**Kick-off: dry-cleaning robot for one-module tracker rows**

Solar plants in dry regions lose yield to dust and have no water to spare. Their operators need a robot that spans one portrait module on a single-axis tracker, drives along the row and cleans it dry. There is no power at the rows, so it must keep itself charged.

**The row**
- Modules are 2,278 x 1,134 x 35 mm, up to 30 mm out of line, with gaps up to 30 mm.
- Tables tilt up to 60 degrees either way.
- Bridges between tables have 40 mm rails and 20 degree ramps, which the robot's two ends need not reach together.
- Under each module end, a strip 130 mm wide is free of tracker parts.

**Stations at the row's ends**
- Two cross rails, 60 mm apart and flush with the glass.
- A blocking rod, 16 mm thick, its underside 28 mm below the glass.
- A magnet in each side.

**Targets**
- Two hours' running on a charge without sun; a row and back is 1,800 m.
- The whole glass is swept, whichever way the table tilts.
- At most 360 mm above the glass, to limit wind load, and 170 mm below it.
- At most 60 kg, for four people to lift on.
- Parked in a station, it withstands a 30 m/s wind: 400 N along the row and 460 N of lift.
- It stops before a missing module or bridge. People can stop it from either end.
- Electrical parts to IP65, from -30 to +60 C, in sun, sand and dew.
- Worn cleaning parts are changed in the station with hand tools.

We will build 1,000 a year. This is a middle-priced product: cost matters, but a breakdown far out in a plant costs more. We are machinery builders with our own machining and sheet-metal work. The budget allows only one plastics mould larger than 400 mm.

## Design

**What the row asks for**

I work with 50 kg, or 490 N. On a 20 degree ramp, 168 N pulls the robot back. At 60 degrees of tilt, 425 N hangs on the two uphill edge wheels. In the station, the lift of 460 N cancels nearly all the weight, so friction cannot hold the robot there.

Each end must also follow its own ramp. With 300 mm between axles, a rigid frame with one end on a 20 degree ramp would lift a wheel by 300 x sin 20 = 103 mm.

**One beam, one swivel**

Two end units are joined by a single 6063 beam, 90 x 50 x 2 mm. It carries about 16 kg and sags roughly 2 mm. A frame all round the brush would be stiffer, but here twist is wanted.

A swivel at each end would let the charging panel above the beam fall over. So the beam is bolted to the lower unit, and the upper unit turns 40 degrees each way on a hollow 40 mm spigot. That just reaches opposite ramps, with nothing to spare. A pin in an arc slot ends the swing. The beam's ends butt on milled heads, which sets the 2,350 mm between the end plates and keeps the units square.

**Eight driven wheels, two motors**

Four wheels run on top and four against the module's edges. The edge wheels leave 2,350 + 94 - 125 - 2,278 = 41 mm of play, for frames 30 mm out of line.

At 60 degrees the top wheels carry only half the weight, so the edge wheels are driven too, through 1:1 mitre gears. One motor with a shaft across the robot would save a gearbox, but it could not correct a skew. Each end therefore has its own 60 W gearmotor.

A 20-tooth pinion drives two 54-tooth idlers and 38-tooth wheel gears. Without idlers, each wheel gear would be about 287 mm across and would foul the edge wheels.

- Speed: 3,000 / 36 / 1.9 = 44 rpm, or 17.2 m/min on 125 mm wheels.
- Torque: 0.19 x 36 x 1.9 x 0.78 = 10 N m per end, or 160 N at the tread.
- Need: the heavier end, about 28 kg, takes 94 N on the ramp and some 20 N of brush drag.
- Brake: 0.3 x 68.4 = 20.5 N m per end, against 5.9 N m at the heavier end on the ramp.

The gears run in grease in a die-cast A380 case, closed by the end plate, a gasket and 14 screws. Its rim and seats are milled. Spur gears are hobbed from 16MnCr5. The mitre gears, 8,000 a year, are metal injection moulded with their teeth and then bored.

Each wheel has the same stainless shaft, running in two sealed 6202 bearings. Hubs are PA6-GF30 moulded round an aluminium sleeve, so the key and clamping screw bear on metal. EPDM tyres are cured onto the hubs.

**A brush that reaches both edges**

The 150 mm roller is 2,300 mm long and starts 25 mm from each plate. Hanging on either pair of edge wheels, the module's glass starts 27.5 mm from the uphill plate, so the roller covers it. It runs between the top wheels.

A 42 mm gearmotor turns it at 120 rpm and gives 0.191 x 25 x 0.81 = 3.9 N m, against the 3 N m I allow for.

At full swing the roller's upper end moves 80 mm from its place. That tilts the roller 2 degrees and lengthens its path by 1.4 mm. A universal joint at each end takes the tilt, and a sprung plunger in the upper end takes the length. Bearing housings and motor plate sit in slots, so the brush can be let down 10 mm as it wears.

**Holding on in a storm**

Stainless toes, 5 mm thick, reach under the module frame. At the downhill end, the frame's 30 mm flange ends 87 mm from the end plate, so 230 N there bends the toe with about 20 N m. At its upper bolt hole, 33.4 x 5 mm remain and see 147 MPa. They hang 35 mm below the frame because at the foot of a 20 degree ramp the unit's middle rises about 27 mm.

Brakes alone would need a tyre friction of 400 / 490 = 0.8 before any lift. So a self-locking actuator lowers an arm on two parallel links between the station's rails. The arm is 48 mm wide, and its V-shaped keel leads it in. The keel goes 65 mm below the glass, so 30 mm would stay engaged even if the toes took up their 35 mm. Its nose goes 72 mm under the blocking rod, and 31 mm remain after the 41 mm of play. With 18 mm between nose and rod, the rod stops a lift before the toes do.

The wind acts up to 269 mm below the link pivots, giving 108 N m. If one link takes it all, its walls, 38 mm apart, carry 2.8 kN each, or 181 MPa on the 7.8 x 2 mm left beside the pin's hole.

**Power, leads and stopping**

An 85 W panel feeds a 25.6 V, 12 Ah lithium iron phosphate pack through a charger. At 120 W, the 307 Wh last 2.5 hours. Charging below freezing would ruin the cells and could short them, so the pack's own protection board bars it.

The board sits in a sealed box on the beam. Leads to the end units run inside the beam, eight through the lower plate and six through the spigot, out of the sun and away from the brush.

Edge sensors look 108 mm ahead of the leading axle. Passing a 30 mm gap, reacting and braking take 30 + 12 + 14 = 56 mm. A magnet sensor at each end lets the robot dock square. A stop button on each cover cuts all drives and lets the brakes close.

**Covers and sheet parts**

Both ASA covers come from the one large mould and are drilled differently for their stop buttons. They are drained hoods, not enclosures; each electrical part is sealed by itself. Plates, legs and brackets are laser cut, so 1,000 sets a year need no press tools.

**Assembly and service**

Each end unit is built on its plate: top axles, gears, closed case, edge axles, toes, and last the wheels. The beam gets its rivet nuts, leads and lock, then joins both units together with the roller. Box, panel, battery and covers follow.

To change the roller in a station, the fitter unbolts the lower toe and eases two set screws. He pushes the roller 15 mm up the slope, off the lower stub's 14 mm long hexagon, lets that end down and draws it off the upper stub.

**Check against the brief**

- Two hours without sun: met on paper, 240 of 307 Wh. The 120 W is to be tested, and so is the pack's capacity in frost.
- Keeping itself charged: not shown. Those 240 Wh take 240 / 85 = 2.8 hours of full sun before losses, to be checked against winter days.
- 1,800 m: met at rated speed, 105 minutes.
- Whole glass swept: met for reach on new, unloaded tyres, with 2.5 mm to spare at the uphill edge. Wear of the edge wheels' tyres and their squash under 425 N use that up, so the squash must be measured, and the tyres changed before both together reach 2.5 mm. Cleaning quality is to be tested.
- Offsets and gaps: met for room, 41 mm of play for 30 mm; a wheel sinks 2 mm in a 30 mm gap. Climbing a 30 mm offset while the robot hangs on its edge wheels is in doubt: a wheel meets it at 59 degrees, and alone would need a friction of tan 59 = 1.6. The other wheels' push must be worked out, then tested.
- Ramps: met for torque, 114 of 160 N. Twist takes all 40 degrees, so the swivel's slot must be lengthened to allow for tolerances. Grip is to be tested, since ramp and brush drag together need a friction of about 0.45 on dusty or dewy rails.
- Tilt of 60 degrees: to be tested, hanging both ways.
- Height and depth: met, 325 mm above the glass and 145 mm below.
- Strip under the frame: met, the toes reach in 115 mm at most.
- Mass: I aimed at 45 kg, and the groups add up to about 50 kg. Under 60 kg, to be weighed.
- Wind in the station: toes and links stand the straight pull, with 147 and 181 MPa where 304 steel yields at about 205. Not shown are the wind's tipping moment, which loads the toes further, and the lift on the nose. Both must be worked out, and the whole lock is to be tested.
- Stopping at an edge: met by calculation on the level, 56 of 108 mm. Down a ramp, gravity's 0.34 g beats the 0.3 g I brake with. Stopping there takes a friction of 0.43, so the tyres are to be tested for it, and changed if they slip. Stop buttons at both ends: met.
- IP65 and temperature: not met in frost, as the pack takes no charge below freezing. No robot may ship until its pack has a heater, which the model still lacks and whose power has to be worked out, as it takes sun from charging. All else here is to be tested.
- Roller change with hand tools: to be tested.
- Volume and tooling: met, with one plastics mould over 400 mm. Price: not costed. Breakdowns: not shown. A costing and an endurance run must come before release.

Two weaknesses remain. A robot caught out on the row has toes and brakes but no lock, so a storm can slide it along, and the nearer station can be 450 / 17.2 = 26 minutes away. So the controller starts a run only on an all-clear by radio, and drives to the nearer station on a storm warning half an hour ahead, or if the radio falls silent. Before release, the operator must agree to send both, and grip tests must set the wind speed that counts as a storm. A robot that has broken down must be tied to the tracker before the wind comes. For that, the service crew's kit holds four 25 mm ratchet straps rated for 2.5 kN, two for each end, looped round the steel plate that carries the toe and led apart at 45 degrees. Of the 400 N along the row, one strap at each end then takes 200 / cos 45 = 283 N. And near the swivel's stops, the bristle tips bend against the beam, so the controller must be made to stop the brush on bridges.

design.py (build123d, millimetres) builds the pieces and their assembly, and ends with product, the parts list, where each made piece names the folder of its shop programs. Its other words: bodies: what moves as one, the first standing still; joins: how the copies of a body hold; joints: a tree, each at 0 in the pose drawn; after: joints that move first; lifts_off: kept on by its weight, or free to be pulled out; stops: copies that meet at the end of a range; loops: pins that close a linkage; couples: gears, screws, belts and cables; springs: their two ends; cables: drawn only; order: each copy with the way it comes from, and how far; show: about six seconds of the product at work; stands: false if it is held, hung or bolted down; mounted: what a wall, door or bench holds; comes_out: pulls right out; yearly: how many are made in a year; spec: the ratings, loads, sizes and flows of such a product; drives: what moves each axis. Part 1 of 4:

FILE: design.py
"""Dry-cleaning robot for one-module solar tracker rows."""

import functools
import math

from build123d import *


# X runs along the row, Y up the slope, Z is normal to the glass; the tracker lies level.
# An end unit is laid out in its own frame: x across, y up from the glass, z outward from the end plate's inner face.

# Module
GLASS = 145  # height of the glass above the floor
MODULE_L, MODULE_W, MODULE_H, MODULE_RIM = 2278, 1134, 35, 12
GLASS_SUNK, GLASS_LEDGE, GLASS_ROOM = 5, 8, 1.5  # how a laminate lies in its frame

# Main sizes
SPAN = 2350  # between the end plates; the edge wheels leave 41 of play, for frames that lie 30 out of line
WHEELBASE = 300
WHEEL_D, WHEEL_W, WHEEL_GAP = 125, 110, 20  # the gap lies between a wheel and the seat of its housing
AXLE_Y = WHEEL_D / 2
EDGE_Z = 47  # from the plate to the edge wheels' axes, and from their seats to the top wheels' axes
BEAM_Y, BRUSH_Y = 192, 75
BRUSH_D, BRISTLE_BEND = 150, 8  # free bristles are longer by their bend; they are drawn all round as they stand on the glass
BRUSH_DROP = 10  # as the bristles wear, the brush's housings and its motor are let down in slots
SWIVEL_SWING = 40
EDGE_BREAK, SMALL_BREAK = 0.5, 0.3  # lead-in on bores and shaft ends, and where a narrow shoulder bears
BEND_R, THICK_BEND_R = 4, 7  # inside the bends of 3 mm and of 5 mm sheet
PIN_PRESS = 0.03  # taken off the hole of a pressed pin
SLIP = 0.03  # taken off a shaft or pilot that slides into its bore
TIGHT = 0.01  # added to a bearing journal

# Threads: pitch, clearance hole, countersunk head, button head and its height, key
PITCH = {3: 0.5, 4: 0.7, 5: 0.8, 6: 1, 8: 1.25}
CLEAR = {3: 3.4, 4: 4.5, 5: 5.5, 6: 6.6, 8: 9}
SUNK_HEAD = {4: 8.96, 5: 11.2, 6: 13.44}
BUTTON_HEAD = {3: (5.7, 1.65), 4: (7.6, 2.2), 5: (9.5, 2.75), 6: (10.5, 3.3)}
SOCKET = {3: 2, 4: 2.5, 5: 3, 6: 4}

# End plate and cover
PLATE_T, PLATE_INSET = 5, 1.5
COVER_CORNERS = [(219, 4), (219, 122), (162, 130), (99, 319)]  # foot, shoulder, neck, top
COVER_R, COVER_EDGE_R, COVER_WALL, COVER_DRAFT = 26, 18, 3, 1
COVER_RIM, COVER_FACE = 5.3, 126
COVER_SLOT_L, COVER_SLOT_W, COVER_SLOT_Y = 180, 5, 30
COVER_NOTCHES = [(-WHEELBASE / 2, 80, 88), (0, 100, 46), (WHEELBASE / 2, 80, 88)]  # place, width, depth
WELL_D, WELL_WALL = 10.5, 2.2
POSTS = [(s * x, y) for x, y in ((118, 192), (201.5, 62)) for s in (-1, 1)]
POST_L = 105
WELL_FLOOR = PLATE_T + POST_L + COVER_WALL
EYE_AT, EYE_D, EYE_HOLE = (-225, 142), 46, 24

# Gear train
MODULE, GEAR_W, GEAR_Z, BACKLASH = 2, 10, 9, 0.1
PINION_TEETH, IDLER_TEETH, WHEEL_TEETH, MITRE_TEETH = 20, 54, 38, 22
PINION_Y = 128
PINION_Z, PINION_W, PINION_L, PINION_HUB, PINION_KEY = 8.5, 11, 15.8, 22, (4, 1.8)
IDLER_Z, IDLER_L, IDLER_HUB, IDLER_RIM, WEB_T, RECESS_R, TOOTH_LEAD = 8, 11, 26, 93, 3, 1, 1
IDLER_PIN_D, IDLER_PIN_PLAY, IDLER_PIN_COLLAR, IDLER_SHANK_D, IDLER_SHANK_PRESS, IDLER_FLOAT = 12, 0.05, 20, 10, 0.03, 0.2
IDLER_BUSH_D, IDLER_BUSH_L, IDLER_BUSH_FLANGE, IDLER_BUSH_FLANGE_T = 16, 12, 20, 2
WHEEL_GEAR_HUB, WHEEL_GEAR_STEP, WHEEL_GEAR_BOSS, WHEEL_GEAR_RIM = 19.4, 3, 30, 61  # the hub is the abutment of a sealed 6202, and the keyway lies open in it
MITRE_D, MITRE_BACK, MITRE_FRONT, MITRE_DRAFT = 46.5, 28, 14.5, 5  # back and front from the apex
MITRE_Z = EDGE_Z - MITRE_BACK
MITRE_HOLLOW = [(11.5, 0, 0), (20.5, 0, 0), (13, 8.8, 0.6), (11.7, 8.8, 0.6)]  # radius, z and rounding

# Gear case
GASKET_T = 0.5
CASE_CORNERS = [(78, 35), (108, AXLE_Y - EDGE_Z), (196, AXLE_Y - EDGE_Z), (196, 85), (100, 175), (45, 175), (22, 157)]
CASE_RIM, CASE_ROOM, CASE_WALL, CASE_R, CASE_DRAFT = PLATE_T + GASKET_T, 22, 3.5, 10, 2
CASE_BACK = CASE_ROOM + CASE_WALL
RIM_SCREWS = [(s * x, y) for x, y in ((66, 175), (124, 152), (172, 107), (196, 34), (40, 33), (90, 27)) for s in (-1, 1)]
TIE_ANGLES = (247, 293)  # two more lie under the beam, on the swivel's screw circle: the robot's weight passes there from the case to the beam
CASE_BOSS_D, CASE_THREAD = 10, 11
POCKET_W, POCKET_TOP, POCKET_ROOM, LEDGE_W, LEDGE_H = 74, 92, 76, 14, 8
MOTOR_SEAT, PIN_BOSS_D, PIN_BOSS_FROM, PIN_BOSS_TO = 27.5, 21, 21.2, 33

# Motors: diameter, length, pilot and its height, screw circle and thread, shaft, and the brake's share of the length
TRAVEL_MOTOR = dict(d=56, length=94, pilot=32, pilot_h=3, circle=44, thread=5, shaft=12, brake=14)
BRUSH_MOTOR = dict(d=42, length=88, pilot=25, pilot_h=2, circle=35, thread=4, shaft=10)
LEAD_Z, LEAD_L = 68, 8  # where a motor's lead plugs in, from its face
MOTOR_RPM, TRAVEL_RATIO, BRUSH_RATIO = 3000, 36, 25
DRIVE_PIN_D, DRIVE_PIN_L, DRIVE_PIN_Z = 4, 18, 16
PAD_Y, PAD_W, PAD_H, PAD_R, PAD_HOLE = BRUSH_Y - BRUSH_DROP / 2, 70, 44, 5, 30  # the brush motor's seat on the gear case
PAD_TAPS = [(x, y) for x in (-28, 28) for y in (-16, 16)]
MOTOR_PLATE_T, MOTOR_PLATE_H, MOTOR_WASHER_T = 4, 55, 0.8

# Wheel axle; z runs from the housing's seat toward the wheel
SHAFT_D, SHAFT_COLLAR, SHAFT_FROM, SHAFT_THREAD = 15, 20, -32, 14  # the collar is the seal's land and the wheel's shoulder
BEARING_D, BEARING_W, BEARING_PITCH = 35, 11, 44  # 6202
BEARING_SEAT = BEARING_D - 0.02  # N7
SEAL_D, SEAL_W, SEAL_LEAD = 30, 7, 2
PILOT_D, PILOT_L = 48, 4.5
FLANGE_D, FLANGE_T, FLANGE_CIRCLE, FLANGE_ANGLE = 74, 7, 62, 36
HOUSING_D, HOUSING_L, HOUSING_LIP, HOUSING_DRAFT = 43, 65, 22, 1
CLIP_GROOVE, CLIP_SLOT = 37, 1.6  # DIN 472
KEY_W, KEY_SUNK, KEY_OUT = 5, 3, 2.3  # DIN 6885
WHEEL_SEAT_D = 13
SHAFT_KEYS = [(-25, 12), (-10, 12), (84, 25)]  # middle and length: mitre gear, wheel gear, wheel
SPACER_D, SPACER_BORE = 21, SHAFT_D + 0.1
END_WASHER_D, END_WASHER_T = 17, 3  # DIN 6340

# Wheel
HUB_D, HUB_WALL, HUB_WEB, HUB_DRAFT = 112, 3, 3.5, 1
HUB_BOSS_D, HUB_BOSS_L, HUB_RIBS, HUB_RIB_T, HUB_RIB_H = 28, 40, 6, 2.4, 33
SLEEVE_D, SLEEVE_L = 22, 62  # the metal sleeve in the hub
DRAIN_D, DRAIN_CIRCLE = 8, 90  # one hole between each two ribs
TYRE_R, TREAD_GROOVES, TREAD_PITCH, TREAD_W, TREAD_DEEP = 5, 4, 20, 3, 1.2
WHEEL_END = WHEEL_GAP + WHEEL_W
SHAFT_TO = WHEEL_END - 15  # the screw stretches over the rest; its 6 kN press the sleeve on the collar with 47 MPa
DISC_D, DISC_T = 185, 3
DISC_DRAINS, DISC_DRAIN_D = 12, 16  # their webs are narrower than the hub's drains

# Hook and sensors
HOOK_T, HOOK_W, HOOK_TOP, HOOK_BOTTOM, HOOK_R = 5, 60, 31, -145, 8
HOOK_BOLTS = [(-20, 18), (20, 18)]
TOE_BOLTS = [(0, -100), (0, -128)]
TOE_W, TOE_L, TOE_TOP, TOE_BOTTOM = 40, 135, -MODULE_H - 35, -141  # clears the frame at the foot of a 20 degree ramp
SENSOR_X, SENSOR_Y, SENSOR_D, SENSOR_L, SENSOR_WING = 55, -18, 18, 55, 32  # M18 x 1
# Each end has a station sensor, which answers to the magnet in a station's side, 15 to 57 away, and not to a module's frame.
# Each end stops midway between its sensor's two switching points, so that the robot docks square, within 2 of its place.
STATION_X = (SENSOR_X, 0)  # lower end, upper end

# Edge sensors, two at each end. Each looks down on the track at x = +-258, which is 108 ahead of the leading axle.
# Its fan reaches from 14 to 173 from the plate, so that a 40 bridge rail stays in it with the 41 of play and an offset of 30 either way.
# To pass a 30 gap between modules, react in 40 ms and brake from 287 mm/s at 0.3 g takes 30 + 12 + 14 = 56.
LOOKOUT_AT, LOOKOUT_DIP, LOOKOUT_FAN = (206, 91), 60, 60  # the bracket's bend; the fan dips, and spreads from the plate across the track
LOOKOUT_LEAN = LOOKOUT_FAN / 2
LOOKOUT_L, LOOKOUT_W, LOOKOUT_T, LOOKOUT_SCREWS = 16, 25, 8, [(9, -8), (9, 8)]
BRACKET_T, BRACKET_W, BRACKET_FOOT, BRACKET_SCREWS = 2, 26, 16, [(-10, -8), (-10, 8)]
LOOKOUT_LEAD_AT, LOOKOUT_LEAD_HOLE, LOOKOUT_LEAD_BORE = (131, 171), 12, 3.2
SPLITTER_AT, SPLITTER_SCREWS = (-82, 228), [(0, -37), (0, 37)]  # gathers the upper edge and range sensors into one lead through the spigot
SPLITTER_W, SPLITTER_L, SPLITTER_H, SPLITTER_EAR, SPLITTER_PLUG, SPLITTER_WAYS = 30, 84, 18, 3.5, 40, [(x, y) for y in (-22, -4) for x in (-7, 7)]
SPLITTER_TRUNK = (0, 18)

# Beam, its heads and cheeks
BEAM_W, BEAM_H, BEAM_WALL, BEAM_R, CHANNEL_W, CHANNEL_DEEP = 90, 50, 2, 3, 46, 6
NUT_HOLE, NUT_HEAD = 9, 1.5  # M6 rivet nuts
BEAM_SIDE = BEAM_W / 2 + NUT_HEAD
BEAM_TOP = BEAM_Y + BEAM_H / 2 + NUT_HEAD
HEAD_H, HEAD_L, HEAD_THREAD = 56, 30, 14
HEAD_SCREWS = [(x, y) for x in (-24, 24) for y in (-20, 20)]
HEAD_SIDE_SCREWS = (-19, 19)
CHEEK_T, CHEEK_R = 4, 8
LOWER_CHEEK_L, LOWER_CHEEK_SCREWS = 130, (50, 115)
UPPER_CHEEK_L, UPPER_CHEEK_SCREWS = 248, (90, 220)
BOND_SCREW_AT = 730  # takes the earthing lead when the robot is serviced
GROMMET_HOLE, GROMMET_BORE, GROMMET_AT = 35, 28, (-940, -325)
BEAM_DRAINS = (-1130, 1118)  # in its underside

# Swivel
SPIGOT_D, SPIGOT_BORE, SPIGOT_FLANGE, SPIGOT_FLANGE_T, SPIGOT_TO, SPIGOT_PRESS = 40, 32, 46, 3, 46, 0.08
BUSH_D, BUSH_L, BUSH_FLANGE, BUSH_FLANGE_T, BUSH_PLAY = 44, 20, 52, 2, 0.1
SWIVEL_D, SWIVEL_L, SWIVEL_FLANGE, SWIVEL_FLANGE_T = 54, 34, 88, 10
SWIVEL_CIRCLE, SWIVEL_ANGLES = 72, (75, 135, 195)
STOP_PIN_D, STOP_PIN_L, STOP_PIN_SUNK, STOP_PIN_HOLE, STOP_SLOT_W, STOP_SLOT_DEEP = 8, 20, 12, 14, 8.4, 7
END_PLAY, COLLAR_T = 0.2, 4
SPIGOT_GROOVE, SPIGOT_SLOT = 37.5, 1.85  # DIN 471
UPPER_HEAD_AT = SWIVEL_FLANGE_T + BUSH_FLANGE_T + END_PLAY
COLLAR_AT = SWIVEL_L + BUSH_FLANGE_T + END_PLAY
BEAM_FROM, BEAM_TO = HEAD_L - SPAN / 2, SPAN / 2 - UPPER_HEAD_AT - HEAD_L  # its ends butt on the heads, which sets the span and squares the end units

# Brush; z runs from the plate's inner face toward the roller
STUB_D, STUB_HEAD, STUB_NECK, STUB_END, STUB_TURNED, STUB_NOSE, STUB_TIP = 20, 23, 9, 23, 18, 4, 10
STUB_BEARING_D, STUB_BEARING_W, STUB_BEARING_Z = 32, 7, -18  # 6804
STUB_CLIP_Z = STUB_BEARING_Z + 2 * STUB_BEARING_W
# The stub's circlip turns within the housing's, so both are flat snap rings without lugs
STUB_GROOVE, STUB_CLIP_SLOT, STUB_CLIP_W, STUB_CLIP_T, STUB_CLIP_GAP = 19.2, 1.3, 1.75, 1.2, 3  # SW 20
BRUSH_GROOVE, BRUSH_CLIP_SLOT, BRUSH_CLIP_W, BRUSH_CLIP_T, BRUSH_CLIP_GAP = 33, 1.6, 2.3, 1.5, 6  # SB 32
STUB_SOCKET_D, STUB_SOCKET_DEEP, STUB_SLOT_W, STUB_SLOT_DEEP = 10.2, 14, 4.2, 7
BRUSH_HOUSING_FROM, BRUSH_FLANGE_D, BRUSH_FLANGE_T, BRUSH_LIP = -20, 88, 6, 29
BRUSH_SEAL_D, BRUSH_SEAL_W, BRUSH_STUDS, BRUSH_STUD_L, BRUSH_WASHER_T = 35, 7, [(-37, 0), (37, 0)], 20, 1.6
JOINT_D, JOINT_BORE, YOKE_L, YOKE_DEEP, YOKE_SCREW, YOKE_HOLE = 32, 16, 34, 20, 29, 26  # DIN 808, from the cross
JOINT_Z = STUB_NECK + YOKE_L
BOOT_D, BOOT_L, BOOT_CUFF, BOOT_WALL, BOOT_STRETCH = 44, 34, 5, 1.5, 1.6
YOKE_END, PLUG_SCREW_Z = JOINT_Z + YOKE_L, JOINT_Z + YOKE_HOLE
PLUG_FROM, PLUG_TO, PLUG_PLAY, PLUG_LIP = PLUG_SCREW_Z - 8, YOKE_END + 8, 0.1, 28
# The upper joint stands on a sprung plunger. It takes up the frame's tolerances and the swivel's 1.4, and gives the way to lift the roller out
PLUNGE_OUT, PLUNGE_IN, PLUNGER_PLAY, PLUNGER_SLOT_W = 8, 18, 0.2, 6.4
SPRING_D, SPRING_WIRE, SPRING_COILS, SPRING_FREE, SPRING_L = 22, 1.6, 6, 62, 35  # 30 N as fitted, 51 N pushed in
GUIDE_L, GUIDE_SHIFT, GUIDE_PRESS = 40, 63, 0.08  # the upper plug lies so much deeper in the core than the lower one
GUIDE_FROM = YOKE_END + SPRING_L
PLUNGER_FROM, PLUNGER_TO = YOKE_END - YOKE_DEEP, GUIDE_FROM + GUIDE_L
CORE_SCREWS_Z = (PLUG_SCREW_Z, PLUG_SCREW_Z + GUIDE_SHIFT)  # lower end, upper end
CORE_D, CORE_WALL, CORE_PLAY, CORE_SCREW_L = 60, 1.5, 0.3, 55
CORE_FROM = 25  # the core reaches over its joints; the glass begins 27.5 from the upper plate
CORE_L = SPAN - 2 * CORE_FROM
CORE_HOLES = [SPAN / 2 - CORE_SCREWS_Z[0], CORE_SCREWS_Z[1] - SPAN / 2]  # from its middle toward the lower end
BRISTLE_ROWS, BRISTLE_TURNS = 8, 1.5

# Charging panel and its legs
PANEL_L, PANEL_W, PANEL_H, PANEL_MIDDLE, PANEL_BASE = 1400, 400, 30, -245, 295
PANEL_RIM, PANEL_FLANGE, PANEL_BOLT_X, PANEL_BOLT_IN, CELL_ROWS = 11, 34, 145, 26, 15
LEG_T, LEG_IN, LEG_FOOT, LEG_STRIP, LEG_WING, LEG_WING_H, LEG_SHELF = 3, 8, 166, 66, 168, 25, 30
LEG_WEB, LEG_WEB_TOP, LEG_NOTCH = 72, 32, 7
LEG_SCREWS = [(24, BEAM_Y - 11), (24, BEAM_Y + 11), (58, BEAM_Y)]

# Wind lock; it is drawn folded. It works in the stations at the row's ends, which belong to the tracker: lowered, its keel stands 65 under the running plane
# between two cross rails that lie 60 apart and flush with the glass, so that it stays between them when the toes have taken up their 35. Its pins stay above the rails.
# The nose slides 72 under the station's blocking rod (16 thick, its underside 28 down), of which 31 are left on the other tilt; the rod never meets the arm's step.
LOCK_X, LOCK_AT, LOCK_Z, LOCK_LINK_L, LOCK_SPACING, LOCK_FOLD, LOCK_STROKE = 140, -70, 225, 210, 130, 80, 40
LINK_W, LINK_T, LINK_WALL, LINK_R, LINK_END = 40, 20, 2, 3, 16
LINK_PIN_D, LINK_HOLE, LOCK_PIN_D, LOCK_HOLE = 12, 12.2, 6, 6.2  # the links' pins and the actuator's
E_CLIP = {6: (5, 11, 0.7, 4.1), 12: (9, 18.5, 1.1, 7.6)}  # DIN 6799, by pin: groove, outside, thickness, gap
ARM_T, ARM_W, ARM_PIVOT, ARM_END, KEEL_ANGLE, NOSE_L, NOSE_W = 3, 48, 80, 20, 45, 90, 40  # wall, width, keel to pins, pins to edges
LOCK_T, MOUNT_W, MOUNT_H, MOUNT_PIVOT, MOUNT_FROM, MOUNT_TO, MOUNT_SCREWS = 2, 25, 31, 21, -44, 10, (-36, -20)  # wall, width, height, web to pin
FORK_W, LOCK_PIVOT, LOCK_END = 50, 28, 24  # the carrier's fork for the links: width, top to pins, pins to ends
LUG_AT, LUG_T, LUG_R, LUG_FOOT = (-24, -20), 4, 8, 24
ACTUATOR_AT, ROD_D, PIN_PLAY = (-170, LOCK_PIVOT - MOUNT_PIVOT), 14, 0.3
STAY_W, STAY_WALL, STAY_TO, STAY_SCREWS = 25, 3, 60, (10, 50)
STAY_FROM, STAY_HOLES = ACTUATOR_AT[0] + MOUNT_FROM, [*STAY_SCREWS, *[ACTUATOR_AT[0] + y for y in MOUNT_SCREWS]]
CARRIER_T, CARRIER_WALL, FORK_WALL, CARRIER_R, CARRIER_FOOT = 8, 3, 4, 4, BEAM_Y - 10
CARRIER_TOP, CARRIER_SCREWS = LOCK_Z + LOCK_PIVOT, (-12, 20, 142)  # on each side, at the height of the beam's axis

# Control box and board
BOX_AT, BOX_W, BOX_L, BOX_H, BOX_WALL, BOX_R, BOX_DRAFT, BOX_FLANGE = -625, 176, 260, 54, 3, 8, 1, 14
BOX_SCREWS = [(x, y) for x in (-34, 34) for y in (-92, 92)]
LID_SCREWS = [(s * (BOX_W / 2 + 8), y) for s in (-1, 1) for y in (-120, -40, 40, 120)] + [(0, s * (BOX_L / 2 + 8)) for s in (-1, 1)]
LID_T, LID_GAP, LID_SEAL_T, LID_SEAL_W, LID_BOSS_L, BOSS_D, BOSS_HOLE = 2, 2, 3, 6, 13, 7, 2.8
BOARD_W, BOARD_L, BOARD_T, BOARD_Z, BOARD_R, BOARD_HOLE = 162, 156, 1.6, 25, 3, 3.8
BOARD_SCREWS = [(x, y) for x in (-76, -33, 33, 76) for y in (-50, 50)]
BOARD_BOSS_DEEP, BOARD_BOSS_CORE = 12, 10
PORT_Z, PORT_PLAY, PORT_INSIDE, PORT_OUTSIDE, PORT_NUT_T, PORT_PLUG_FROM, PORT_PLUG_TO = 31, 0.25, 9, 12, 3, 5, 45  # the sealed sockets in the end walls
PORT_SEAL_T, PORT_SEAL_GAP = 1.2, 1  # the gasket under a socket's flange, free and squeezed
PORT_THREAD = {"Motor": (16, 0.75), "Power": (12, 1), "Signal": (12, 1), "Trunk": (12, 1)}  # IEC 61076-2
PORTS = "Motor Signal Power Signal Signal Signal Motor Signal Trunk Signal Motor Signal Signal Signal".split()  # lower wall, then upper wall
PORT_X = [22 * k for k in range(-3, 4)]
PEG_D, POWER_PEG_IN, SIGNAL_PEG_IN, MOTOR_PEGS = 3, 6.6, 4.58, 12.6  # Mini-Fit Jr. 5569 and Micro-Fit 43045 sockets, from the board's edge
MOTOR_SOCKETS, POWER_SOCKETS = [(-1, 0), (-1, 6), (1, 3)], [(1, 6)]  # wall and port
SIGNAL_SOCKETS = [(-1, 1), (-1, 3), (-1, 4), (-1, 5), (1, 0), (1, 1), (1, 2), (1, 4), (1, 5)]
HEADERS = {"J16": (2, (-4, -51)), "J17": (0, (-74, 1)), "J18": (10, (46, 14)), "J19": (13, (62, 27))}  # upright sockets for a port's thin wires: port and place

# Fittings
FASCIA_W, FASCIA_H, FASCIA_T, FASCIA_Y, FASCIA_R = 98, 64, 2, 275, 4
FASCIA_SCREWS = [(x, y) for x in (-42, 42) for y in (-25, 25)]
BUTTONS, BUTTON_D, WINDOW_W, WINDOW_H = (-28, 0, 28), 16, 84, 32
LOWER_STOP_Y, LOWER_STOP_Z, UPPER_STOP_Y = 175, 42, 235  # on the lower cover's right flank and the upper cover's face
ISOLATOR_AT, SWITCH_D, SWITCH_HOLE, SWITCH_PITCH = (-55, 258), 22, 22.5, 1.5  # IEC 60947-5-1
SWITCH_COLLAR, SWITCH_COLLAR_H, SWITCH_THREAD, SWITCH_DEEP, ISOLATOR_W = 29.5, 11, 13, 36, 38
BATTERY_W, BATTERY_H, BATTERY_T, BATTERY_Y, BATTERY_POST_L = 176, 144, 80, 231, 35  # 307 Wh in 2 litres
BATTERY_POSTS = [(x, y) for x in (-98, 98) for y in (208, 260)]
RADIO_AT, RADIO_SCREWS = (82, 222), (-28, 28)
CHARGER_AT, CHARGER_SCREWS = -195, [(34, -52), (-34, 52)]
JUNCTION_AT = -25

ON_FLOOR = (Align.CENTER, Align.CENTER, Align.MIN)
HANGING = (Align.CENTER, Align.CENTER, Align.MAX)


def polar(radius, angle, centre=(0, 0)):
    return centre[0] + radius * math.cos(math.radians(angle)), centre[1] + radius * math.sin(math.radians(angle))


def bearing_to(a, b):
    return math.degrees(math.atan2(b[1] - a[1], b[0] - a[0]))


def slope(angle):
    return math.tan(math.radians(angle))


def idler_place(side):
    """Where an idler meshes with both the pinion and the wheel gear."""
    pinion, wheel = (0, PINION_Y), (WHEELBASE / 2, AXLE_Y)
    a, b, c = MODULE * (PINION_TEETH + IDLER_TEETH) / 2, MODULE * (IDLER_TEETH + WHEEL_TEETH) / 2, math.dist(pinion, wheel)
    x, y = polar(a, bearing_to(pinion, wheel) + math.degrees(math.acos((a * a + c * c - b * b) / (2 * a * c))), pinion)
    return side * x, y


SIDES = (-1, 1)
AXLES = [(s * WHEELBASE / 2, AXLE_Y) for s in SIDES]
IDLERS = [idler_place(s) for s in SIDES]
FLANGE_TAPS = [polar(FLANGE_CIRCLE / 2, 90 * k) for k in range(4)]
FLANGE_HOLES = [polar(FLANGE_CIRCLE / 2, a) for a in (FLANGE_ANGLE, 180 - FLANGE_ANGLE, 180 + FLANGE_ANGLE, -FLANGE_ANGLE)]
SWIVEL_TAPS, SWIVEL_TIES = [[polar(SWIVEL_CIRCLE / 2, a) for a in angles] for angles in (SWIVEL_ANGLES, TIE_ANGLES)]
TIE_SCREWS = [(x, BEAM_Y + y) for x, y in SWIVEL_TIES]
CASE_SCREWS = TIE_SCREWS + RIM_SCREWS
PANEL_ENDS = [PANEL_MIDDLE + s * PANEL_L / 2 for s in SIDES]
BRACKETS = [Pos(s * LOOKOUT_AT[0], LOOKOUT_AT[1]) * Rot(180, 0, 90 - s * (90 - LOOKOUT_DIP)) for s in SIDES]
BRACKET_TAPS = [tuple((place * Pos(*p)).position)[:2] for place in BRACKETS for p in BRACKET_SCREWS]
BRACKET_SEAT = Pos(0, 0, 2 * BRACKET_T) * Rot(0, -LOOKOUT_LEAN, 0) * Pos(0, 0, -BRACKET_T)
LOOKOUT_LEADS = [(s * LOOKOUT_LEAD_AT[0], LOOKOUT_LEAD_AT[1]) for s in SIDES]


def around(centre, spots):
    return [(centre[0] + x, centre[1] + y) for x, y in spots]


def motor_taps(motor):
    return [polar(motor["circle"] / 2, 45 + 90 * k) for k in range(4)]


# Sketches and features that many pieces share


def half_section(points):
    """A turned piece's half section, from (radius, z) points."""
    with BuildSketch(Plane.XZ) as section:
        with BuildLine():
            Polyline(*points, close=True)
        make_face()
    return section.sketch


def mirrored_outline(corners, radius, inset=0):
    with BuildSketch() as outline:
        Polygon(*corners, *[(-x, y) for x, y in reversed(corners)], align=None)
        if inset:
            offset(amount=-inset, kind=Kind.INTERSECTION)
        fillet(outline.vertices(), radius)
    return outline.sketch


def drill(d, depth):
    Cylinder(d / 2, depth, align=HANGING, mode=Mode.SUBTRACT)


def lead_in(d, size=EDGE_BREAK):
    Cone(d / 2 - size, d / 2 + size, 2 * size, align=HANGING, mode=Mode.SUBTRACT)


def tap(d, depth):
    """A blind thread, drilled three pitches deeper."""
    drill(d, depth)
    drill(d - PITCH[d], depth + 3 * PITCH[d])


def countersink(d, depth):
    drill(CLEAR[d], depth)
    Cone(CLEAR[d] / 2, SUNK_HEAD[d] / 2, (SUNK_HEAD[d] - CLEAR[d]) / 2, align=HANGING, mode=Mode.SUBTRACT)


def keyed_bore(d, key, out):
    with BuildSketch() as bore:
        Circle(d / 2)
        Rectangle(d / 2 + out, key, align=(Align.MIN, Align.CENTER))
    return bore.sketch


def keyseat(d, middle, length, width=KEY_W, sunk=KEY_SUNK):
    """The floor of a keyseat on the +x side of a shaft."""
    with BuildSketch(Plane.YZ.offset(d / 2 - sunk)) as floor:
        with Locations((0, middle)):
            SlotOverall(length, width, rotation=90)
    return floor.sketch


def tooth_half_angle(teeth, radius):
    """Half the angle that a 20 degree involute tooth takes at that radius."""
    pressure, pitch_r = math.radians(20), MODULE * teeth / 2
    there = math.acos(min(1, pitch_r * math.cos(pressure) / radius))
    return math.degrees((math.pi * MODULE / 2 - BACKLASH) / (2 * pitch_r) + math.tan(pressure) - pressure - math.tan(there) + there)


def toothed(teeth, flank, root):
    """A gear's outline with a tooth on +x, from three (radius, half angle) points up a flank."""
    with BuildSketch() as outline:
        with BuildLine():
            for k in range(teeth):
                at, step = 360 * k / teeth, 360 / teeth
                rising, falling = [polar(r, at - a) for r, a in flank], [polar(r, at + a) for r, a in reversed(flank)]
                ThreePointArc(*rising)
                ThreePointArc(rising[-1], polar(flank[-1][0], at), falling[0])
                ThreePointArc(*falling)
                ThreePointArc(falling[-1], polar(root, at + step / 2), polar(flank[0][0], at + step - flank[0][1]))
        make_face()
    return outline.sketch


def spur_outline(teeth):
    pitch_r = MODULE * teeth / 2
    return toothed(teeth, [(r, tooth_half_angle(teeth, r)) for r in (pitch_r - 0.88 * MODULE, pitch_r, pitch_r + MODULE)], pitch_r - 1.25 * MODULE)


def tooth_lead(teeth, face, inward):
    """The section of the chamfer on the ends of teeth that slide into mesh."""
    tip = MODULE * (teeth + 2) / 2
    return half_section([(tip - 2 * TOOTH_LEAD, face - inward * TOOTH_LEAD), (tip + TOOTH_LEAD, face - inward * TOOTH_LEAD), (tip + TOOTH_LEAD, face + 2 * inward * TOOTH_LEAD)])


def mitre_outline(distance):
    """The section of a mitre gear at that distance from its apex."""
    like, pitch_r, lean = MITRE_TEETH * math.sqrt(2), MODULE * MITRE_TEETH / 2, math.sqrt(0.5)
    radius = {h: distance * (pitch_r + h * MODULE * lean) / (pitch_r - h * MODULE * lean) for h in (-1.25, -0.95, 0, 1)}
    return toothed(MITRE_TEETH, [(radius[h], tooth_half_angle(like, MODULE * (like / 2 + h)) / lean - 0.05) for h in (-0.95, 0, 1)], radius[-1.25])


def angle_section(wide, high, thickness, radius):
    """A bent angle with its outer corner on the origin and its legs along +x and +y."""
    with BuildSketch() as section:
        Polygon((0, 0), (wide, 0), (wide, thickness), (thickness, thickness), (thickness, high), (0, high), align=None)
        fillet(section.vertices().sort_by_distance((thickness, thickness, 0))[0], radius)
        fillet(section.vertices().group_by(Axis.X)[0].sort_by(Axis.Y)[0], radius + thickness)
    return section.sketch


# End units


def plate_sunk_holes(upper):
    """The countersunk holes of an end plate, as (place, thread)."""
    holes = [(p, 5) for axle in AXLES for p in around(axle, FLANGE_TAPS)]
    return holes + ([(p, 5) for p in around((0, BEAM_Y), SWIVEL_TAPS)] if upper else [(p, 6) for p in around((0, BEAM_Y), HEAD_SCREWS)])


def plate_seats(upper):
    """The bored seats of an end plate, as (place, diameter)."""
    return [(p, PILOT_D) for p in AXLES] + [((0, BEAM_Y), SWIVEL_D)] * upper


def plate_taps(upper):
    """The M3 threads of an end plate."""
    return BRACKET_TAPS + around(SPLITTER_AT, SPLITTER_SCREWS) * upper


def brush_slot(stock=0):
    """Guides the brush housing's pilot as it is let down."""
    with BuildSketch() as slot:
        with Locations((0, PAD_Y)):
            SlotCenterToCenter(BRUSH_DROP, PILOT_D - 2 * stock, rotation=90)
    return slot.sketch


def plate_blank(upper):
    """An end plate's outline with its cut openings."""
    with BuildSketch() as blank:
        add(mirrored_outline(COVER_CORNERS, COVER_R, PLATE_INSET))
        with Locations(*POSTS, *CASE_SCREWS):
            Circle(CLEAR[5] / 2, mode=Mode.SUBTRACT)
        with Locations(*HOOK_BOLTS):
            Circle(CLEAR[6] / 2, mode=Mode.SUBTRACT)
        with Locations(*LOOKOUT_LEADS):
            Circle(LOOKOUT_LEAD_HOLE / 2, mode=Mode.SUBTRACT)
        if upper:
            with Locations(Location(EYE_AT, -60)):  # tether eye
                with Locations((EYE_D / 2, 0)):
                    SlotCenterToCenter(EYE_D, EYE_D)
                Circle(EYE_HOLE / 2, mode=Mode.SUBTRACT)
            with Locations((0, FASCIA_Y)):
                RectangleRounded(WINDOW_W, WINDOW_H, FASCIA_R, mode=Mode.SUBTRACT)
            with Locations(*around((0, FASCIA_Y), FASCIA_SCREWS), *around(RADIO_AT, [(0, y) for y in RADIO_SCREWS])):
                Circle(CLEAR[4] / 2, mode=Mode.SUBTRACT)
        else:
            with Locations((0, BEAM_Y)):
                Circle(GROMMET_HOLE / 2, mode=Mode.SUBTRACT)
            with Locations(*BATTERY_POSTS):
                Circle(CLEAR[5] / 2, mode=Mode.SUBTRACT)
            with Locations(ISOLATOR_AT):
                Circle(SWITCH_HOLE / 2, mode=Mode.SUBTRACT)
    return blank.sketch


def end_plate(upper):
    with BuildPart() as plate:
        extrude(plate_blank(upper), PLATE_T)
        for (x, y), d in plate_seats(upper):
            with Locations((x, y, PLATE_T)):
                drill(d, PLATE_T)
            with Locations(Location((x, y, 0), (180, 0, 0))):
                lead_in(d)
        extrude(brush_slot(), PLATE_T, mode=Mode.SUBTRACT)
        extrude(brush_slot(-EDGE_BREAK), 2 * EDGE_BREAK, taper=45, mode=Mode.SUBTRACT)
        with Locations(*[(x, y, PLATE_T) for x, y in around((0, PAD_Y), BRUSH_STUDS)]):
            drill(6, PLATE_T)
        with Locations(*[(x, y, PLATE_T) for x, y in IDLERS]):  # the idler pins locate the gear case
            drill(IDLER_PIN_D, PLATE_T)
            lead_in(IDLER_PIN_D)
        with Locations(*[(x, y, PLATE_T) for x, y in plate_taps(upper)]):
            drill(3, PLATE_T)
        for (x, y), d in plate_sunk_holes(upper):
            with Locations((x, y, PLATE_T)):
                countersink(d, PLATE_T)
    return plate.part


def make_lower_plate():
    return end_plate(False)


def make_upper_plate():
    return end_plate(True)


@functools.cache
def cover_body(inset):
    """The cover's outside, or with an inset the room within it."""
    with BuildPart() as body:
        with BuildSketch(Plane.XY.offset(COVER_RIM)):
            add(mirrored_outline(COVER_CORNERS, COVER_R))
            if inset:
                offset(amount=-inset)
        extrude(amount=COVER_FACE - COVER_RIM - inset, taper=COVER_DRAFT)
        fillet(body.faces().sort_by(Axis.Z)[-1].edges(), COVER_EDGE_R - inset)
    return body.part


def cover_notches():
    """Ways for the edge wheel housings, the hook and the sensor leads."""
    with BuildPart() as notches:
        with BuildSketch(Plane.XZ.offset(-COVER_CORNERS[0][1] - 8)) as flat:
            for x, width, depth in COVER_NOTCHES:
                with Locations((x, 0)):
                    Trapezoid(width + 6, depth, 88, align=(Align.CENTER, Align.MIN))
            fillet(flat.vertices().filter_by_position(Axis.Y, 1, COVER_FACE), 12)
        extrude(amount=16)
    return notches.part


def cover_wells():
    """The recesses in which the cover's screws lie."""
    deep = COVER_FACE - WELL_FLOOR
    with BuildPart() as wells:
        with Locations(*[(x, y, WELL_FLOOR) for x, y in POSTS]):
            Cone(WELL_D / 2, WELL_D / 2 + deep * slope(COVER_DRAFT), deep, align=ON_FLOOR)
    return wells.part


@functools.cache
def cover_moulding():
    """A drained hood against sun and rain; each electric part under it is sealed by itself."""
    with BuildPart() as cover:
        add(cover_body(0))
        add(cover_body(COVER_WALL), mode=Mode.SUBTRACT)
        with BuildPart(mode=Mode.PRIVATE) as bosses:
            with BuildSketch(Plane.XY.offset(PLATE_T + POST_L)):
                with Locations(*POSTS):
                    Circle(WELL_D / 2 + WELL_WALL)
            extrude(amount=COVER_FACE - PLATE_T - POST_L, taper=-COVER_DRAFT)
            add(cover_body(COVER_WALL / 2), mode=Mode.INTERSECT)
        add(bosses.part)
        add(cover_wells(), mode=Mode.SUBTRACT)
        with Locations(*[(x, y, WELL_FLOOR) for x, y in POSTS]):
            drill(CLEAR[5], COVER_WALL)
        with BuildSketch(Plane.XY.offset(COVER_FACE)):  # drain slot
            with Locations((0, COVER_SLOT_Y)):
                SlotOverall(COVER_SLOT_L, COVER_SLOT_W)
        extrude(amount=-COVER_WALL, mode=Mode.SUBTRACT)
        add(cover_notches(), mode=Mode.SUBTRACT)
    return cover.part


def stop_place(upper):
    """A stop button's place on its cover, with z pointing inward."""
    if upper:
        return Location((0, UPPER_STOP_Y, COVER_FACE), (180, 0, 0))
    neck, top = COVER_CORNERS[2:]
    rise = bearing_to(neck, top)
    rim = Pos(neck[0] + (LOWER_STOP_Y - neck[1]) / slope(rise), LOWER_STOP_Y, COVER_RIM)
    return rim * Rot(0, 0, rise - 90) * Rot(0, -90 - COVER_DRAFT, 0) * Pos(LOWER_STOP_Z - COVER_RIM, 0)


def drilled_cover(upper):
    with BuildPart() as cover:
        add(cover_moulding())
        with Locations(stop_place(upper)):
            Cylinder(SWITCH_HOLE / 2, 4 * COVER_WALL, mode=Mode.SUBTRACT)
    return cover.part


def make_cover():
    return drilled_cover(False)


def make_upper_cover():
    return drilled_cover(True)


def case_rim(bosses=True):
    """The gear case's outline at its rim."""
    with BuildSketch() as rim:
        add(mirrored_outline(CASE_CORNERS, CASE_R))
        if bosses:
            with Locations(*CASE_SCREWS):
                Circle(CASE_BOSS_D / 2 + 0.7)
    return rim.sketch


def case_outside(stock=0):
    """The gear case as a full body; the casting has stock on its rim, its motor seats and its underside."""
    floor, deep = AXLE_Y - EDGE_Z, POCKET_ROOM + CASE_WALL
    with BuildPart() as body:
        extrude(Plane.XY.offset(CASE_RIM - stock) * case_rim(False), CASE_BACK - CASE_RIM + stock, taper=CASE_DRAFT)
        fillet(body.faces().sort_by(Axis.Z)[-1].edges(), 2.5)
        with BuildPart() as pockets:
            with BuildSketch(Plane.XY.offset(CASE_RIM - stock)):
                with Locations(*[(x, floor - 1.8) for x, _ in AXLES]):
                    RectangleRounded(POCKET_W + 3, POCKET_TOP - floor + 3, 7, align=(Align.CENTER, Align.MIN))
            extrude(amount=deep - CASE_RIM + stock, taper=CASE_DRAFT * 0.6)
            fillet(pockets.edges().group_by(Axis.Z)[-1], 3)
        with Locations(*[(x, y, CASE_RIM - stock) for x, y in CASE_SCREWS]):
            Cone(CASE_BOSS_D / 2 + 0.7, CASE_BOSS_D / 2, CASE_BACK - CASE_RIM + stock, align=ON_FLOOR)
        with Locations(*[(x, y, CASE_BACK) for x, y in IDLERS]):
            Cone(PIN_BOSS_D / 2 + 0.3, PIN_BOSS_D / 2, PIN_BOSS_TO - CASE_BACK, align=ON_FLOOR)
        with Locations((0, PINION_Y, CASE_ROOM)):
            Cone(TRAVEL_MOTOR["d"] / 2 + 0.3, TRAVEL_MOTOR["d"] / 2, MOTOR_SEAT + stock - CASE_ROOM, align=ON_FLOOR)
        with BuildSketch(Plane.XY.offset(CASE_ROOM)):
            with Locations((0, PAD_Y)):
                RectangleRounded(PAD_W, PAD_H, PAD_R)
        extrude(amount=MOTOR_SEAT + stock - CASE_ROOM, taper=1.5 * CASE_DRAFT)
    return body.part


def case_room(stock=0):
    """The room within the gear case."""
    floor = AXLE_Y - EDGE_Z
    inner = POCKET_W / 2 - CASE_WALL
    with BuildPart() as room:
        with BuildSketch(Plane.XY.offset(CASE_RIM - 1)):
            add(case_rim(False))
            offset(amount=-CASE_WALL - 0.3)
        extrude(amount=CASE_ROOM - CASE_RIM + 1, taper=CASE_DRAFT)
        fillet(room.faces().sort_by(Axis.Z)[-1].edges(), 1.5)
        with BuildSketch(Plane.XY.offset(CASE_ROOM - 2)) as pockets:  # for the mitre gears, with ledges for the housings' screws
            with Locations(*[(x, floor) for x, _ in AXLES]):
                half = [(inner - LEDGE_W - 3, 6), (inner - LEDGE_W + 1, LEDGE_H), (inner, LEDGE_H), (inner, POCKET_TOP - floor - CASE_WALL)]
                add(mirrored_outline(half, 3))
        extrude(amount=POCKET_ROOM - CASE_ROOM + 2, taper=CASE_DRAFT * 0.6)
        with Locations(*[(x, y, CASE_RIM - 1) for x, y in CASE_SCREWS]):
            Cone(CASE_BOSS_D / 2 - 0.4, CASE_BOSS_D / 2 + 0.3, CASE_ROOM - CASE_RIM + 1, align=ON_FLOOR, mode=Mode.SUBTRACT)
        with Locations(*[(x, y, PIN_BOSS_FROM - stock) for x, y in IDLERS]):
            Cone(PIN_BOSS_D / 2, PIN_BOSS_D / 2 + 0.3, 3, align=ON_FLOOR, mode=Mode.SUBTRACT)
    return room.part


def make_gear_case():
    floor = AXLE_Y - EDGE_Z
    with BuildPart() as case:
        add(case_outside())
        add(case_room(), mode=Mode.SUBTRACT)
        split(bisect_by=Plane.XZ.offset(-floor), keep=Keep.BOTTOM)  # the seats of the edge wheel housings
        with Locations(*[Location((x, y, CASE_RIM), (180, 0, 0)) for x, y in CASE_SCREWS]):
            tap(5, CASE_THREAD)
        with Locations(*[Location((x, y, PIN_BOSS_FROM), (180, 0, 0)) for x, y in IDLERS]):
            drill(IDLER_SHANK_D, PIN_BOSS_TO - PIN_BOSS_FROM)
            lead_in(IDLER_SHANK_D, SMALL_BREAK)
        with Locations((0, PINION_Y, MOTOR_SEAT)):
            drill(TRAVEL_MOTOR["pilot"], MOTOR_SEAT - CASE_ROOM)
            lead_in(TRAVEL_MOTOR["pilot"])
        with Locations(*[Location((x, y, CASE_ROOM), (180, 0, 0)) for x, y in around((0, PINION_Y), motor_taps(TRAVEL_MOTOR))]):
            countersink(TRAVEL_MOTOR["thread"], MOTOR_SEAT - CASE_ROOM)
        with Locations((0, PAD_Y, MOTOR_SEAT)):
            drill(PAD_HOLE, MOTOR_SEAT - CASE_ROOM)
            with Locations(*PAD_TAPS):
                drill(4, MOTOR_SEAT - CASE_ROOM)
        with Locations(*[Location((x, floor, EDGE_Z), (90, 0, 0)) for x, _ in AXLES]):
            drill(PILOT_D, LEDGE_H + 3)
            lead_in(PILOT_D)
            with Locations(*FLANGE_HOLES):
                drill(5, LEDGE_H + 3)
    return case.part


def case_gasket_outline():
    with BuildSketch() as flat:
        add(case_rim(False))
        offset(amount=1)
        with BuildSketch(mode=Mode.SUBTRACT):
            add(case_rim(False))
            offset(amount=-CASE_WALL - 0.5)
        with Locations(*CASE_SCREWS):
            Circle(CLEAR[5] / 2 + 3.3)
            Circle(CLEAR[5] / 2, mode=Mode.SUBTRACT)
    return flat.sketch


def make_case_gasket():
    with BuildPart() as gasket:
        extrude(case_gasket_outline(), GASKET_T)
    return gasket.part


def make_blanking_cap():
    """Closes the brush motor's seat on the upper gear case"""
    with BuildPart() as cap:
        with BuildSketch():
            RectangleRounded(PAD_W, MOTOR_PLATE_H - BRUSH_DROP, PAD_R)
            with Locations(*PAD_TAPS):
                Circle(CLEAR[4] / 2, mode=Mode.SUBTRACT)
        extrude(amount=MOTOR_PLATE_T)
    return cap.part


def motor_plate_blank():
    with BuildSketch() as blank:
        RectangleRounded(PAD_W, MOTOR_PLATE_H, PAD_R)
        with Locations((0, PINION_Y - BRUSH_Y)):  # clears the travel motor
            Circle(TRAVEL_MOTOR["d"] / 2 + 1, mode=Mode.SUBTRACT)
        Circle(BRUSH_MOTOR["pilot"] / 2 + 0.1, mode=Mode.SUBTRACT)
        with Locations(*motor_taps(BRUSH_MOTOR)):
            Circle(CLEAR[4] / 2, mode=Mode.SUBTRACT)
        with Locations(*PAD_TAPS):
            SlotCenterToCenter(BRUSH_DROP, CLEAR[4], rotation=90, mode=Mode.SUBTRACT)
    return blank.sketch


def make_motor_plate():
    """Carries the brush motor, which centres itself in the stub before the screws in the slots are tightened"""
    with BuildPart() as plate:
        extrude(motor_plate_blank(), MOTOR_PLATE_T)
        with Locations(*[Location((x, y, 0), (180, 0, 0)) for x, y in motor_taps(BRUSH_MOTOR)]):
            countersink(BRUSH_MOTOR["thread"], MOTOR_PLATE_T)
    return plate.part


def make_pinion():
    with BuildPart() as pinion:
        extrude(spur_outline(PINION_TEETH), PINION_W)
        Cylinder(PINION_HUB / 2, PINION_L, align=ON_FLOOR)
        extrude(keyed_bore(TRAVEL_MOTOR["shaft"], *PINION_KEY), PINION_L, mode=Mode.SUBTRACT)
        revolve(tooth_lead(PINION_TEETH, 0, 1), Axis.Z, mode=Mode.SUBTRACT)
        with Locations((0, 0, PINION_L)):
            lead_in(TRAVEL_MOTOR["shaft"])
    return pinion.part


def recess(inner, outer, face, floor):
    """The section of the hollow between a gear's hub and its rim."""
    with BuildSketch(Plane.XZ) as section:
        add(rounded_polygon([(inner / 2, face, 0), (inner / 2, floor, RECESS_R), (outer / 2, floor, RECESS_R), (outer / 2, face, 0)]))
    return section.sketch


def make_idler():
    face = GEAR_Z - IDLER_Z
    with BuildPart() as idler:
        extrude(Plane.XY.offset(face) * spur_outline(IDLER_TEETH), GEAR_W)
        Cylinder(IDLER_HUB / 2, IDLER_L, align=ON_FLOOR)
        revolve(recess(IDLER_HUB, IDLER_RIM, face + GEAR_W, face + WEB_T), Axis.Z, mode=Mode.SUBTRACT)
        with Locations((0, 0, IDLER_L)):
            drill(IDLER_BUSH_D, IDLER_L)
            lead_in(IDLER_BUSH_D)
        revolve(tooth_lead(IDLER_TEETH, face, 1), Axis.Z, mode=Mode.SUBTRACT)
    return idler.part


def idler_pin_profile():
    """From the plate outward: the pilot, the collar that keeps the idler on the case, the journal, and the shank that is pressed in up to its shoulder."""
    c, journal, collar, shank = EDGE_BREAK, (IDLER_PIN_D - IDLER_PIN_PLAY) / 2, IDLER_PIN_COLLAR / 2, (IDLER_SHANK_D + IDLER_SHANK_PRESS) / 2
    return [(journal - 2 * c, 0), (journal, 2 * c), (journal, CASE_RIM), (collar, CASE_RIM), (collar, IDLER_Z - IDLER_FLOAT), (journal, IDLER_Z - IDLER_FLOAT),
            (journal, PIN_BOSS_FROM), (shank, PIN_BOSS_FROM), (shank, PIN_BOSS_TO - 2 * c), (shank - c, PIN_BOSS_TO)]


def make_idler_pin():
    with BuildPart() as pin:
        revolve(half_section([(0, 0), *idler_pin_profile(), (0, PIN_BOSS_TO)]), Axis.Z)
    return pin.part


def make_wheel_gear():
    with BuildPart() as gear:
        extrude(Plane.XY.offset(GEAR_Z) * spur_outline(WHEEL_TEETH), GEAR_W)
        Cylinder(WHEEL_GEAR_HUB / 2, GEAR_Z, align=ON_FLOOR)
        with Locations((0, 0, WHEEL_GEAR_STEP)):
            Cylinder(WHEEL_GEAR_BOSS / 2, GEAR_Z, align=ON_FLOOR)
        revolve(recess(WHEEL_GEAR_BOSS, WHEEL_GEAR_RIM, GEAR_Z, GEAR_Z + GEAR_W - WEB_T), Axis.Z, mode=Mode.SUBTRACT)
        extrude(keyed_bore(SHAFT_D, KEY_W, KEY_OUT), MITRE_Z, mode=Mode.SUBTRACT)
        revolve(tooth_lead(WHEEL_TEETH, GEAR_Z + GEAR_W, -1), Axis.Z, mode=Mode.SUBTRACT)
        with Locations(Rot(180, 0, 0)):
            lead_in(SHAFT_D)
    return gear.part


@functools.cache
def mitre_body():
    """A mitre gear without its bore: the back lies on z = 0, the apex above it."""
    with BuildPart() as body:
        loft([mitre_outline(MITRE_BACK), Plane.XY.offset(MITRE_BACK - MITRE_FRONT) * mitre_outline(MITRE_FRONT)], ruled=True)
        Cone(MITRE_D / 2, MITRE_D / 2 - MITRE_BACK * slope(MITRE_DRAFT), MITRE_BACK, align=ON_FLOOR, mode=Mode.INTERSECT)
    return body.part

def make_mitre_gear():
    with BuildPart() as gear:
        add(mitre_body())
        revolve(Plane.XZ * rounded_polygon(MITRE_HOLLOW), Axis.Z, mode=Mode.SUBTRACT)
        extrude(keyed_bore(SHAFT_D, KEY_W, KEY_OUT), MITRE_BACK, mode=Mode.SUBTRACT)
        with Locations(Rot(180, 0, 0)):
            lead_in(SHAFT_D)
    return gear.part


def bored_ring(bore, outside, length):
    """The half section of a plain ring with lead-ins."""
    r, c = bore / 2, EDGE_BREAK
    return [(r + c, 0), (outside / 2, 0), (outside / 2, length), (r + c, length), (r, length - c), (r, c)]


def make_spacer():
    with BuildPart() as spacer:
        revolve(half_section(bored_ring(SPACER_BORE, SPACER_D, MITRE_Z)), Axis.Z)
    return spacer.part


def make_bearing_spacer():
    """Lies between the inner rings, so that the gear screw clamps both against the shaft's collar."""
    with BuildPart() as spacer:
        revolve(half_section(bored_ring(SPACER_BORE, SHAFT_COLLAR, BEARING_PITCH - BEARING_W)), Axis.Z)
    return spacer.part


def housing_profile():
    """The wheel housing's outside and its bore, each from the gear end to the wheel end."""
    c, pilot, seat = EDGE_BREAK, (PILOT_D - 2 * SLIP) / 2, BEARING_SEAT / 2
    shoulder, tip = BEARING_PITCH + BEARING_W, HOUSING_D / 2 - (HOUSING_L - FLANGE_T) * slope(HOUSING_DRAFT)
    outside = [(pilot - c, -PILOT_L), (pilot, c - PILOT_L), (pilot, 0), (FLANGE_D / 2, 0), (FLANGE_D / 2 - 0.2, FLANGE_T), (HOUSING_D / 2 + 1.5, FLANGE_T), (HOUSING_D / 2, FLANGE_T + 1.5),
               (tip + 0.1, shoulder + 4), (tip - 4, HOUSING_L)]
    bore = [(seat + c, -PILOT_L), (seat, c - PILOT_L), (seat, -CLIP_SLOT), (CLIP_GROOVE / 2, -CLIP_SLOT), (CLIP_GROOVE / 2, 0), (seat, 0), (seat, shoulder), (SEAL_D / 2 + SMALL_BREAK, shoulder),
            (SEAL_D / 2, shoulder + 2 * c), (SEAL_D / 2, shoulder + SEAL_W + 1), (HOUSING_LIP / 2, shoulder + SEAL_W + 1), (HOUSING_LIP / 2, HOUSING_L)]
    return outside, bore


def make_wheel_housing():
    outside, bore = housing_profile()
    with BuildPart() as housing:
        revolve(half_section(outside + bore[::-1]), Axis.Z)
        with Locations((0, 0, FLANGE_T)):
            with Locations(*FLANGE_TAPS):  # used on the end plate
                drill(5, FLANGE_T)
            with Locations(*FLANGE_HOLES):  # used under the gear case
                drill(CLEAR[5], FLANGE_T)
    return housing.part


def shaft_profile():
    """The wheel shaft from the gear end to the wheel end: a slip fit for the gears, k6 journals with a relief between them, the collar, and the wheel's seat."""
    c, slip, journal, outer = EDGE_BREAK, (SHAFT_D - SLIP) / 2, (SHAFT_D + TIGHT) / 2, BEARING_PITCH + BEARING_W
    collar, seat, shoulder = SHAFT_COLLAR / 2, (WHEEL_SEAT_D - SLIP) / 2, WHEEL_END - SLEEVE_L
    return [(slip - 2 * c, SHAFT_FROM), (slip, SHAFT_FROM + 2 * c), (slip, -1), (journal, 0), (journal, BEARING_W), (slip, BEARING_W + 1), (slip, BEARING_PITCH - 1), (journal, BEARING_PITCH),
            (journal, outer), (collar, outer), (collar, shoulder - SEAL_LEAD), (collar - c, shoulder), (seat, shoulder), (seat, SHAFT_TO - 2 * c), (seat - c, SHAFT_TO)]


def make_wheel_shaft():
    with BuildPart() as shaft:
        revolve(half_section([(0, SHAFT_FROM), *shaft_profile(), (0, SHAFT_TO)]), Axis.Z)
        for d, key in zip((SHAFT_D, SHAFT_D, WHEEL_SEAT_D), SHAFT_KEYS):
            extrude(keyseat(d, *key), KEY_W, mode=Mode.SUBTRACT)
        with Locations((0, 0, SHAFT_TO), Location((0, 0, SHAFT_FROM), (180, 0, 0))):
            tap(6, SHAFT_THREAD)
    return shaft.part


def hub_body():
    with BuildPart() as body:
        Cone(HUB_D / 2, HUB_D / 2 - WHEEL_W * slope(HUB_DRAFT), WHEEL_W, align=ON_FLOOR)
    return body.part


def make_wheel_hub():
    web = WHEEL_W - HUB_WEB
    inner = HUB_D / 2 - HUB_WALL
    with BuildPart() as hub:
        add(hub_body())
        with BuildPart(mode=Mode.SUBTRACT) as room:
            Cone(inner, inner - web * slope(HUB_DRAFT), web, align=ON_FLOOR)
            fillet(room.edges().sort_by(Axis.Z)[-1], 1.5)
        with BuildSketch(Plane.XY.offset(web)):
            Circle(HUB_BOSS_D / 2)
        extrude(amount=-HUB_BOSS_L, taper=HUB_DRAFT)
        with BuildSketch(Plane.XY.offset(web + 1)):
            with PolarLocations((inner + HUB_BOSS_D / 2) / 2 - 1, HUB_RIBS, start_angle=180 / HUB_RIBS):
                Rectangle(inner - HUB_BOSS_D / 2 + 3, HUB_RIB_T)
        extrude(amount=-1 - HUB_RIB_H, taper=HUB_DRAFT)
        with Locations((0, 0, WHEEL_W)):
            drill(SLEEVE_D, SLEEVE_L)
            with PolarLocations(DRAIN_CIRCLE / 2, HUB_RIBS):
                Cone(DRAIN_D / 2 + HUB_WEB * slope(HUB_DRAFT), DRAIN_D / 2, HUB_WEB, align=HANGING, mode=Mode.SUBTRACT)
    return hub.part


def make_hub_sleeve():
    """Knurled and moulded into the hub, so that the key and the wheel screw bear on metal"""
    with BuildPart() as sleeve:
        Cylinder(SLEEVE_D / 2, SLEEVE_L, align=ON_FLOOR)
        extrude(keyed_bore(WHEEL_SEAT_D, KEY_W, KEY_OUT), SLEEVE_L, mode=Mode.SUBTRACT)
        with Locations((0, 0, SLEEVE_L), Rot(180, 0, 0)):
            lead_in(WHEEL_SEAT_D, SMALL_BREAK)
    return sleeve.part


def tyre_body():
    with BuildPart() as body:
        Cylinder(WHEEL_D / 2, WHEEL_W, align=ON_FLOOR)
        fillet(body.edges().filter_by(GeomType.CIRCLE), TYRE_R)
        with BuildSketch(Plane.XZ):
            with Locations((WHEEL_D / 2, WHEEL_W / 2)):
                with GridLocations(0, TREAD_PITCH, 1, TREAD_GROOVES):
                    Polygon((-TREAD_DEEP, -TREAD_W / 4), (0, -TREAD_W / 2), (1, 0), (0, TREAD_W / 2), (-TREAD_DEEP, TREAD_W / 4), align=None)
        revolve(axis=Axis.Z, mode=Mode.SUBTRACT)
    return body.part


def make_tyre():
    with BuildPart() as tyre:
        add(tyre_body())
        add(hub_body(), mode=Mode.SUBTRACT)
    return tyre.part


def make_retaining_disc():
    with BuildPart() as disc:
        with BuildSketch():
            Circle(DISC_D / 2)
            Circle(CLEAR[6] / 2, mode=Mode.SUBTRACT)
            with PolarLocations(DRAIN_CIRCLE / 2, DISC_DRAINS):
                Circle(DISC_DRAIN_D / 2, mode=Mode.SUBTRACT)
        extrude(amount=DISC_T)
    return disc.part


def make_hook_strap():
    with BuildPart() as strap:
        with BuildSketch() as flat:
            with Locations((0, HOOK_BOTTOM)):
                RectangleRounded(HOOK_W, HOOK_TOP - HOOK_BOTTOM, HOOK_R, align=(Align.CENTER, Align.MIN))
            with Locations((0, SENSOR_Y)):
                SlotCenterToCenter(2 * SENSOR_X, SENSOR_WING)
            fillet([v for v in flat.vertices() if abs(abs(v.Y - SENSOR_Y) - SENSOR_WING / 2) < 0.1 and abs(v.X) < SENSOR_X - 1], HOOK_T)
            with Locations(*HOOK_BOLTS, *TOE_BOLTS):
                Circle(CLEAR[6] / 2, mode=Mode.SUBTRACT)
            with Locations(*[(x, SENSOR_Y) for x in (-SENSOR_X, 0, SENSOR_X)]):
                Circle(SENSOR_D / 2 + 0.25, mode=Mode.SUBTRACT)
        extrude(amount=HOOK_T)
    return strap.part


def make_hook_toe():
    """Passes under the module's frame; the leg that is bolted on runs along x, the toe along z."""
    with BuildPart() as toe:
        extrude(Plane.XZ * angle_section(TOE_TOP - TOE_BOTTOM, TOE_L, HOOK_T, THICK_BEND_R), TOE_W / 2, both=True)
        fillet(toe.edges().filter_by(Axis.X).group_by(Axis.Z)[-1] + toe.edges().filter_by(Axis.Z).group_by(Axis.X)[-1], HOOK_R)
        with Locations(*[(TOE_TOP - y, x, HOOK_T) for x, y in TOE_BOLTS]):
            drill(CLEAR[6], HOOK_T)
    return toe.part


def make_sensor_bracket():
    """Its foot lies along -x, and the edge sensor's seat is bent up from it"""
    with BuildPart() as bracket:
        Box(BRACKET_FOOT, BRACKET_W, BRACKET_T, align=(Align.MAX, Align.CENTER, Align.MIN))
        revolve(bracket.faces().sort_by(Axis.X)[-1], Axis((0, 0, 2 * BRACKET_T), (0, -1, 0)), LOOKOUT_LEAN)
        with Locations(BRACKET_SEAT):
            Box(LOOKOUT_L, BRACKET_W, BRACKET_T, align=(Align.MIN, Align.CENTER, Align.MAX))
            with Locations(*LOOKOUT_SCREWS):
                drill(3, BRACKET_T)
        with Locations(*[(x, y, BRACKET_T) for x, y in BRACKET_SCREWS]):
            drill(CLEAR[3], BRACKET_T)
    return bracket.part


def make_fascia():
    with BuildPart() as fascia:
        with BuildSketch():
            RectangleRounded(FASCIA_W, FASCIA_H, FASCIA_R)
            with Locations(*FASCIA_SCREWS):
                Circle(CLEAR[4] / 2, mode=Mode.SUBTRACT)
            with Locations(*[(x, 0) for x in BUTTONS]):
                Circle(BUTTON_D / 2 + 0.1, mode=Mode.SUBTRACT)
        extrude(amount=FASCIA_T)
    return fascia.part


# Beam and swivel


def beam_corners(inset):
    """The beam's outside, or with an inset its hollow, as (x, z, radius) about its axis."""
    w, h, c = BEAM_W / 2 - inset, BEAM_H / 2 - inset, CHANNEL_W / 2 + inset
    half = [(w, -h, BEAM_R - inset), (w, h, BEAM_R - inset), (c, h, 2.5 - inset), (c, h - CHANNEL_DEEP, 0.5 + inset)]
    return half + [(-x, z, r) for x, z, r in reversed(half)]


def rounded_polygon(corners):
    with BuildSketch() as outline:
        Polygon(*[c[:2] for c in corners], align=None)
        for x, y, radius in corners:
            if radius:
                fillet(outline.vertices().sort_by_distance((x, y, 0))[0], radius)
    return outline.sketch
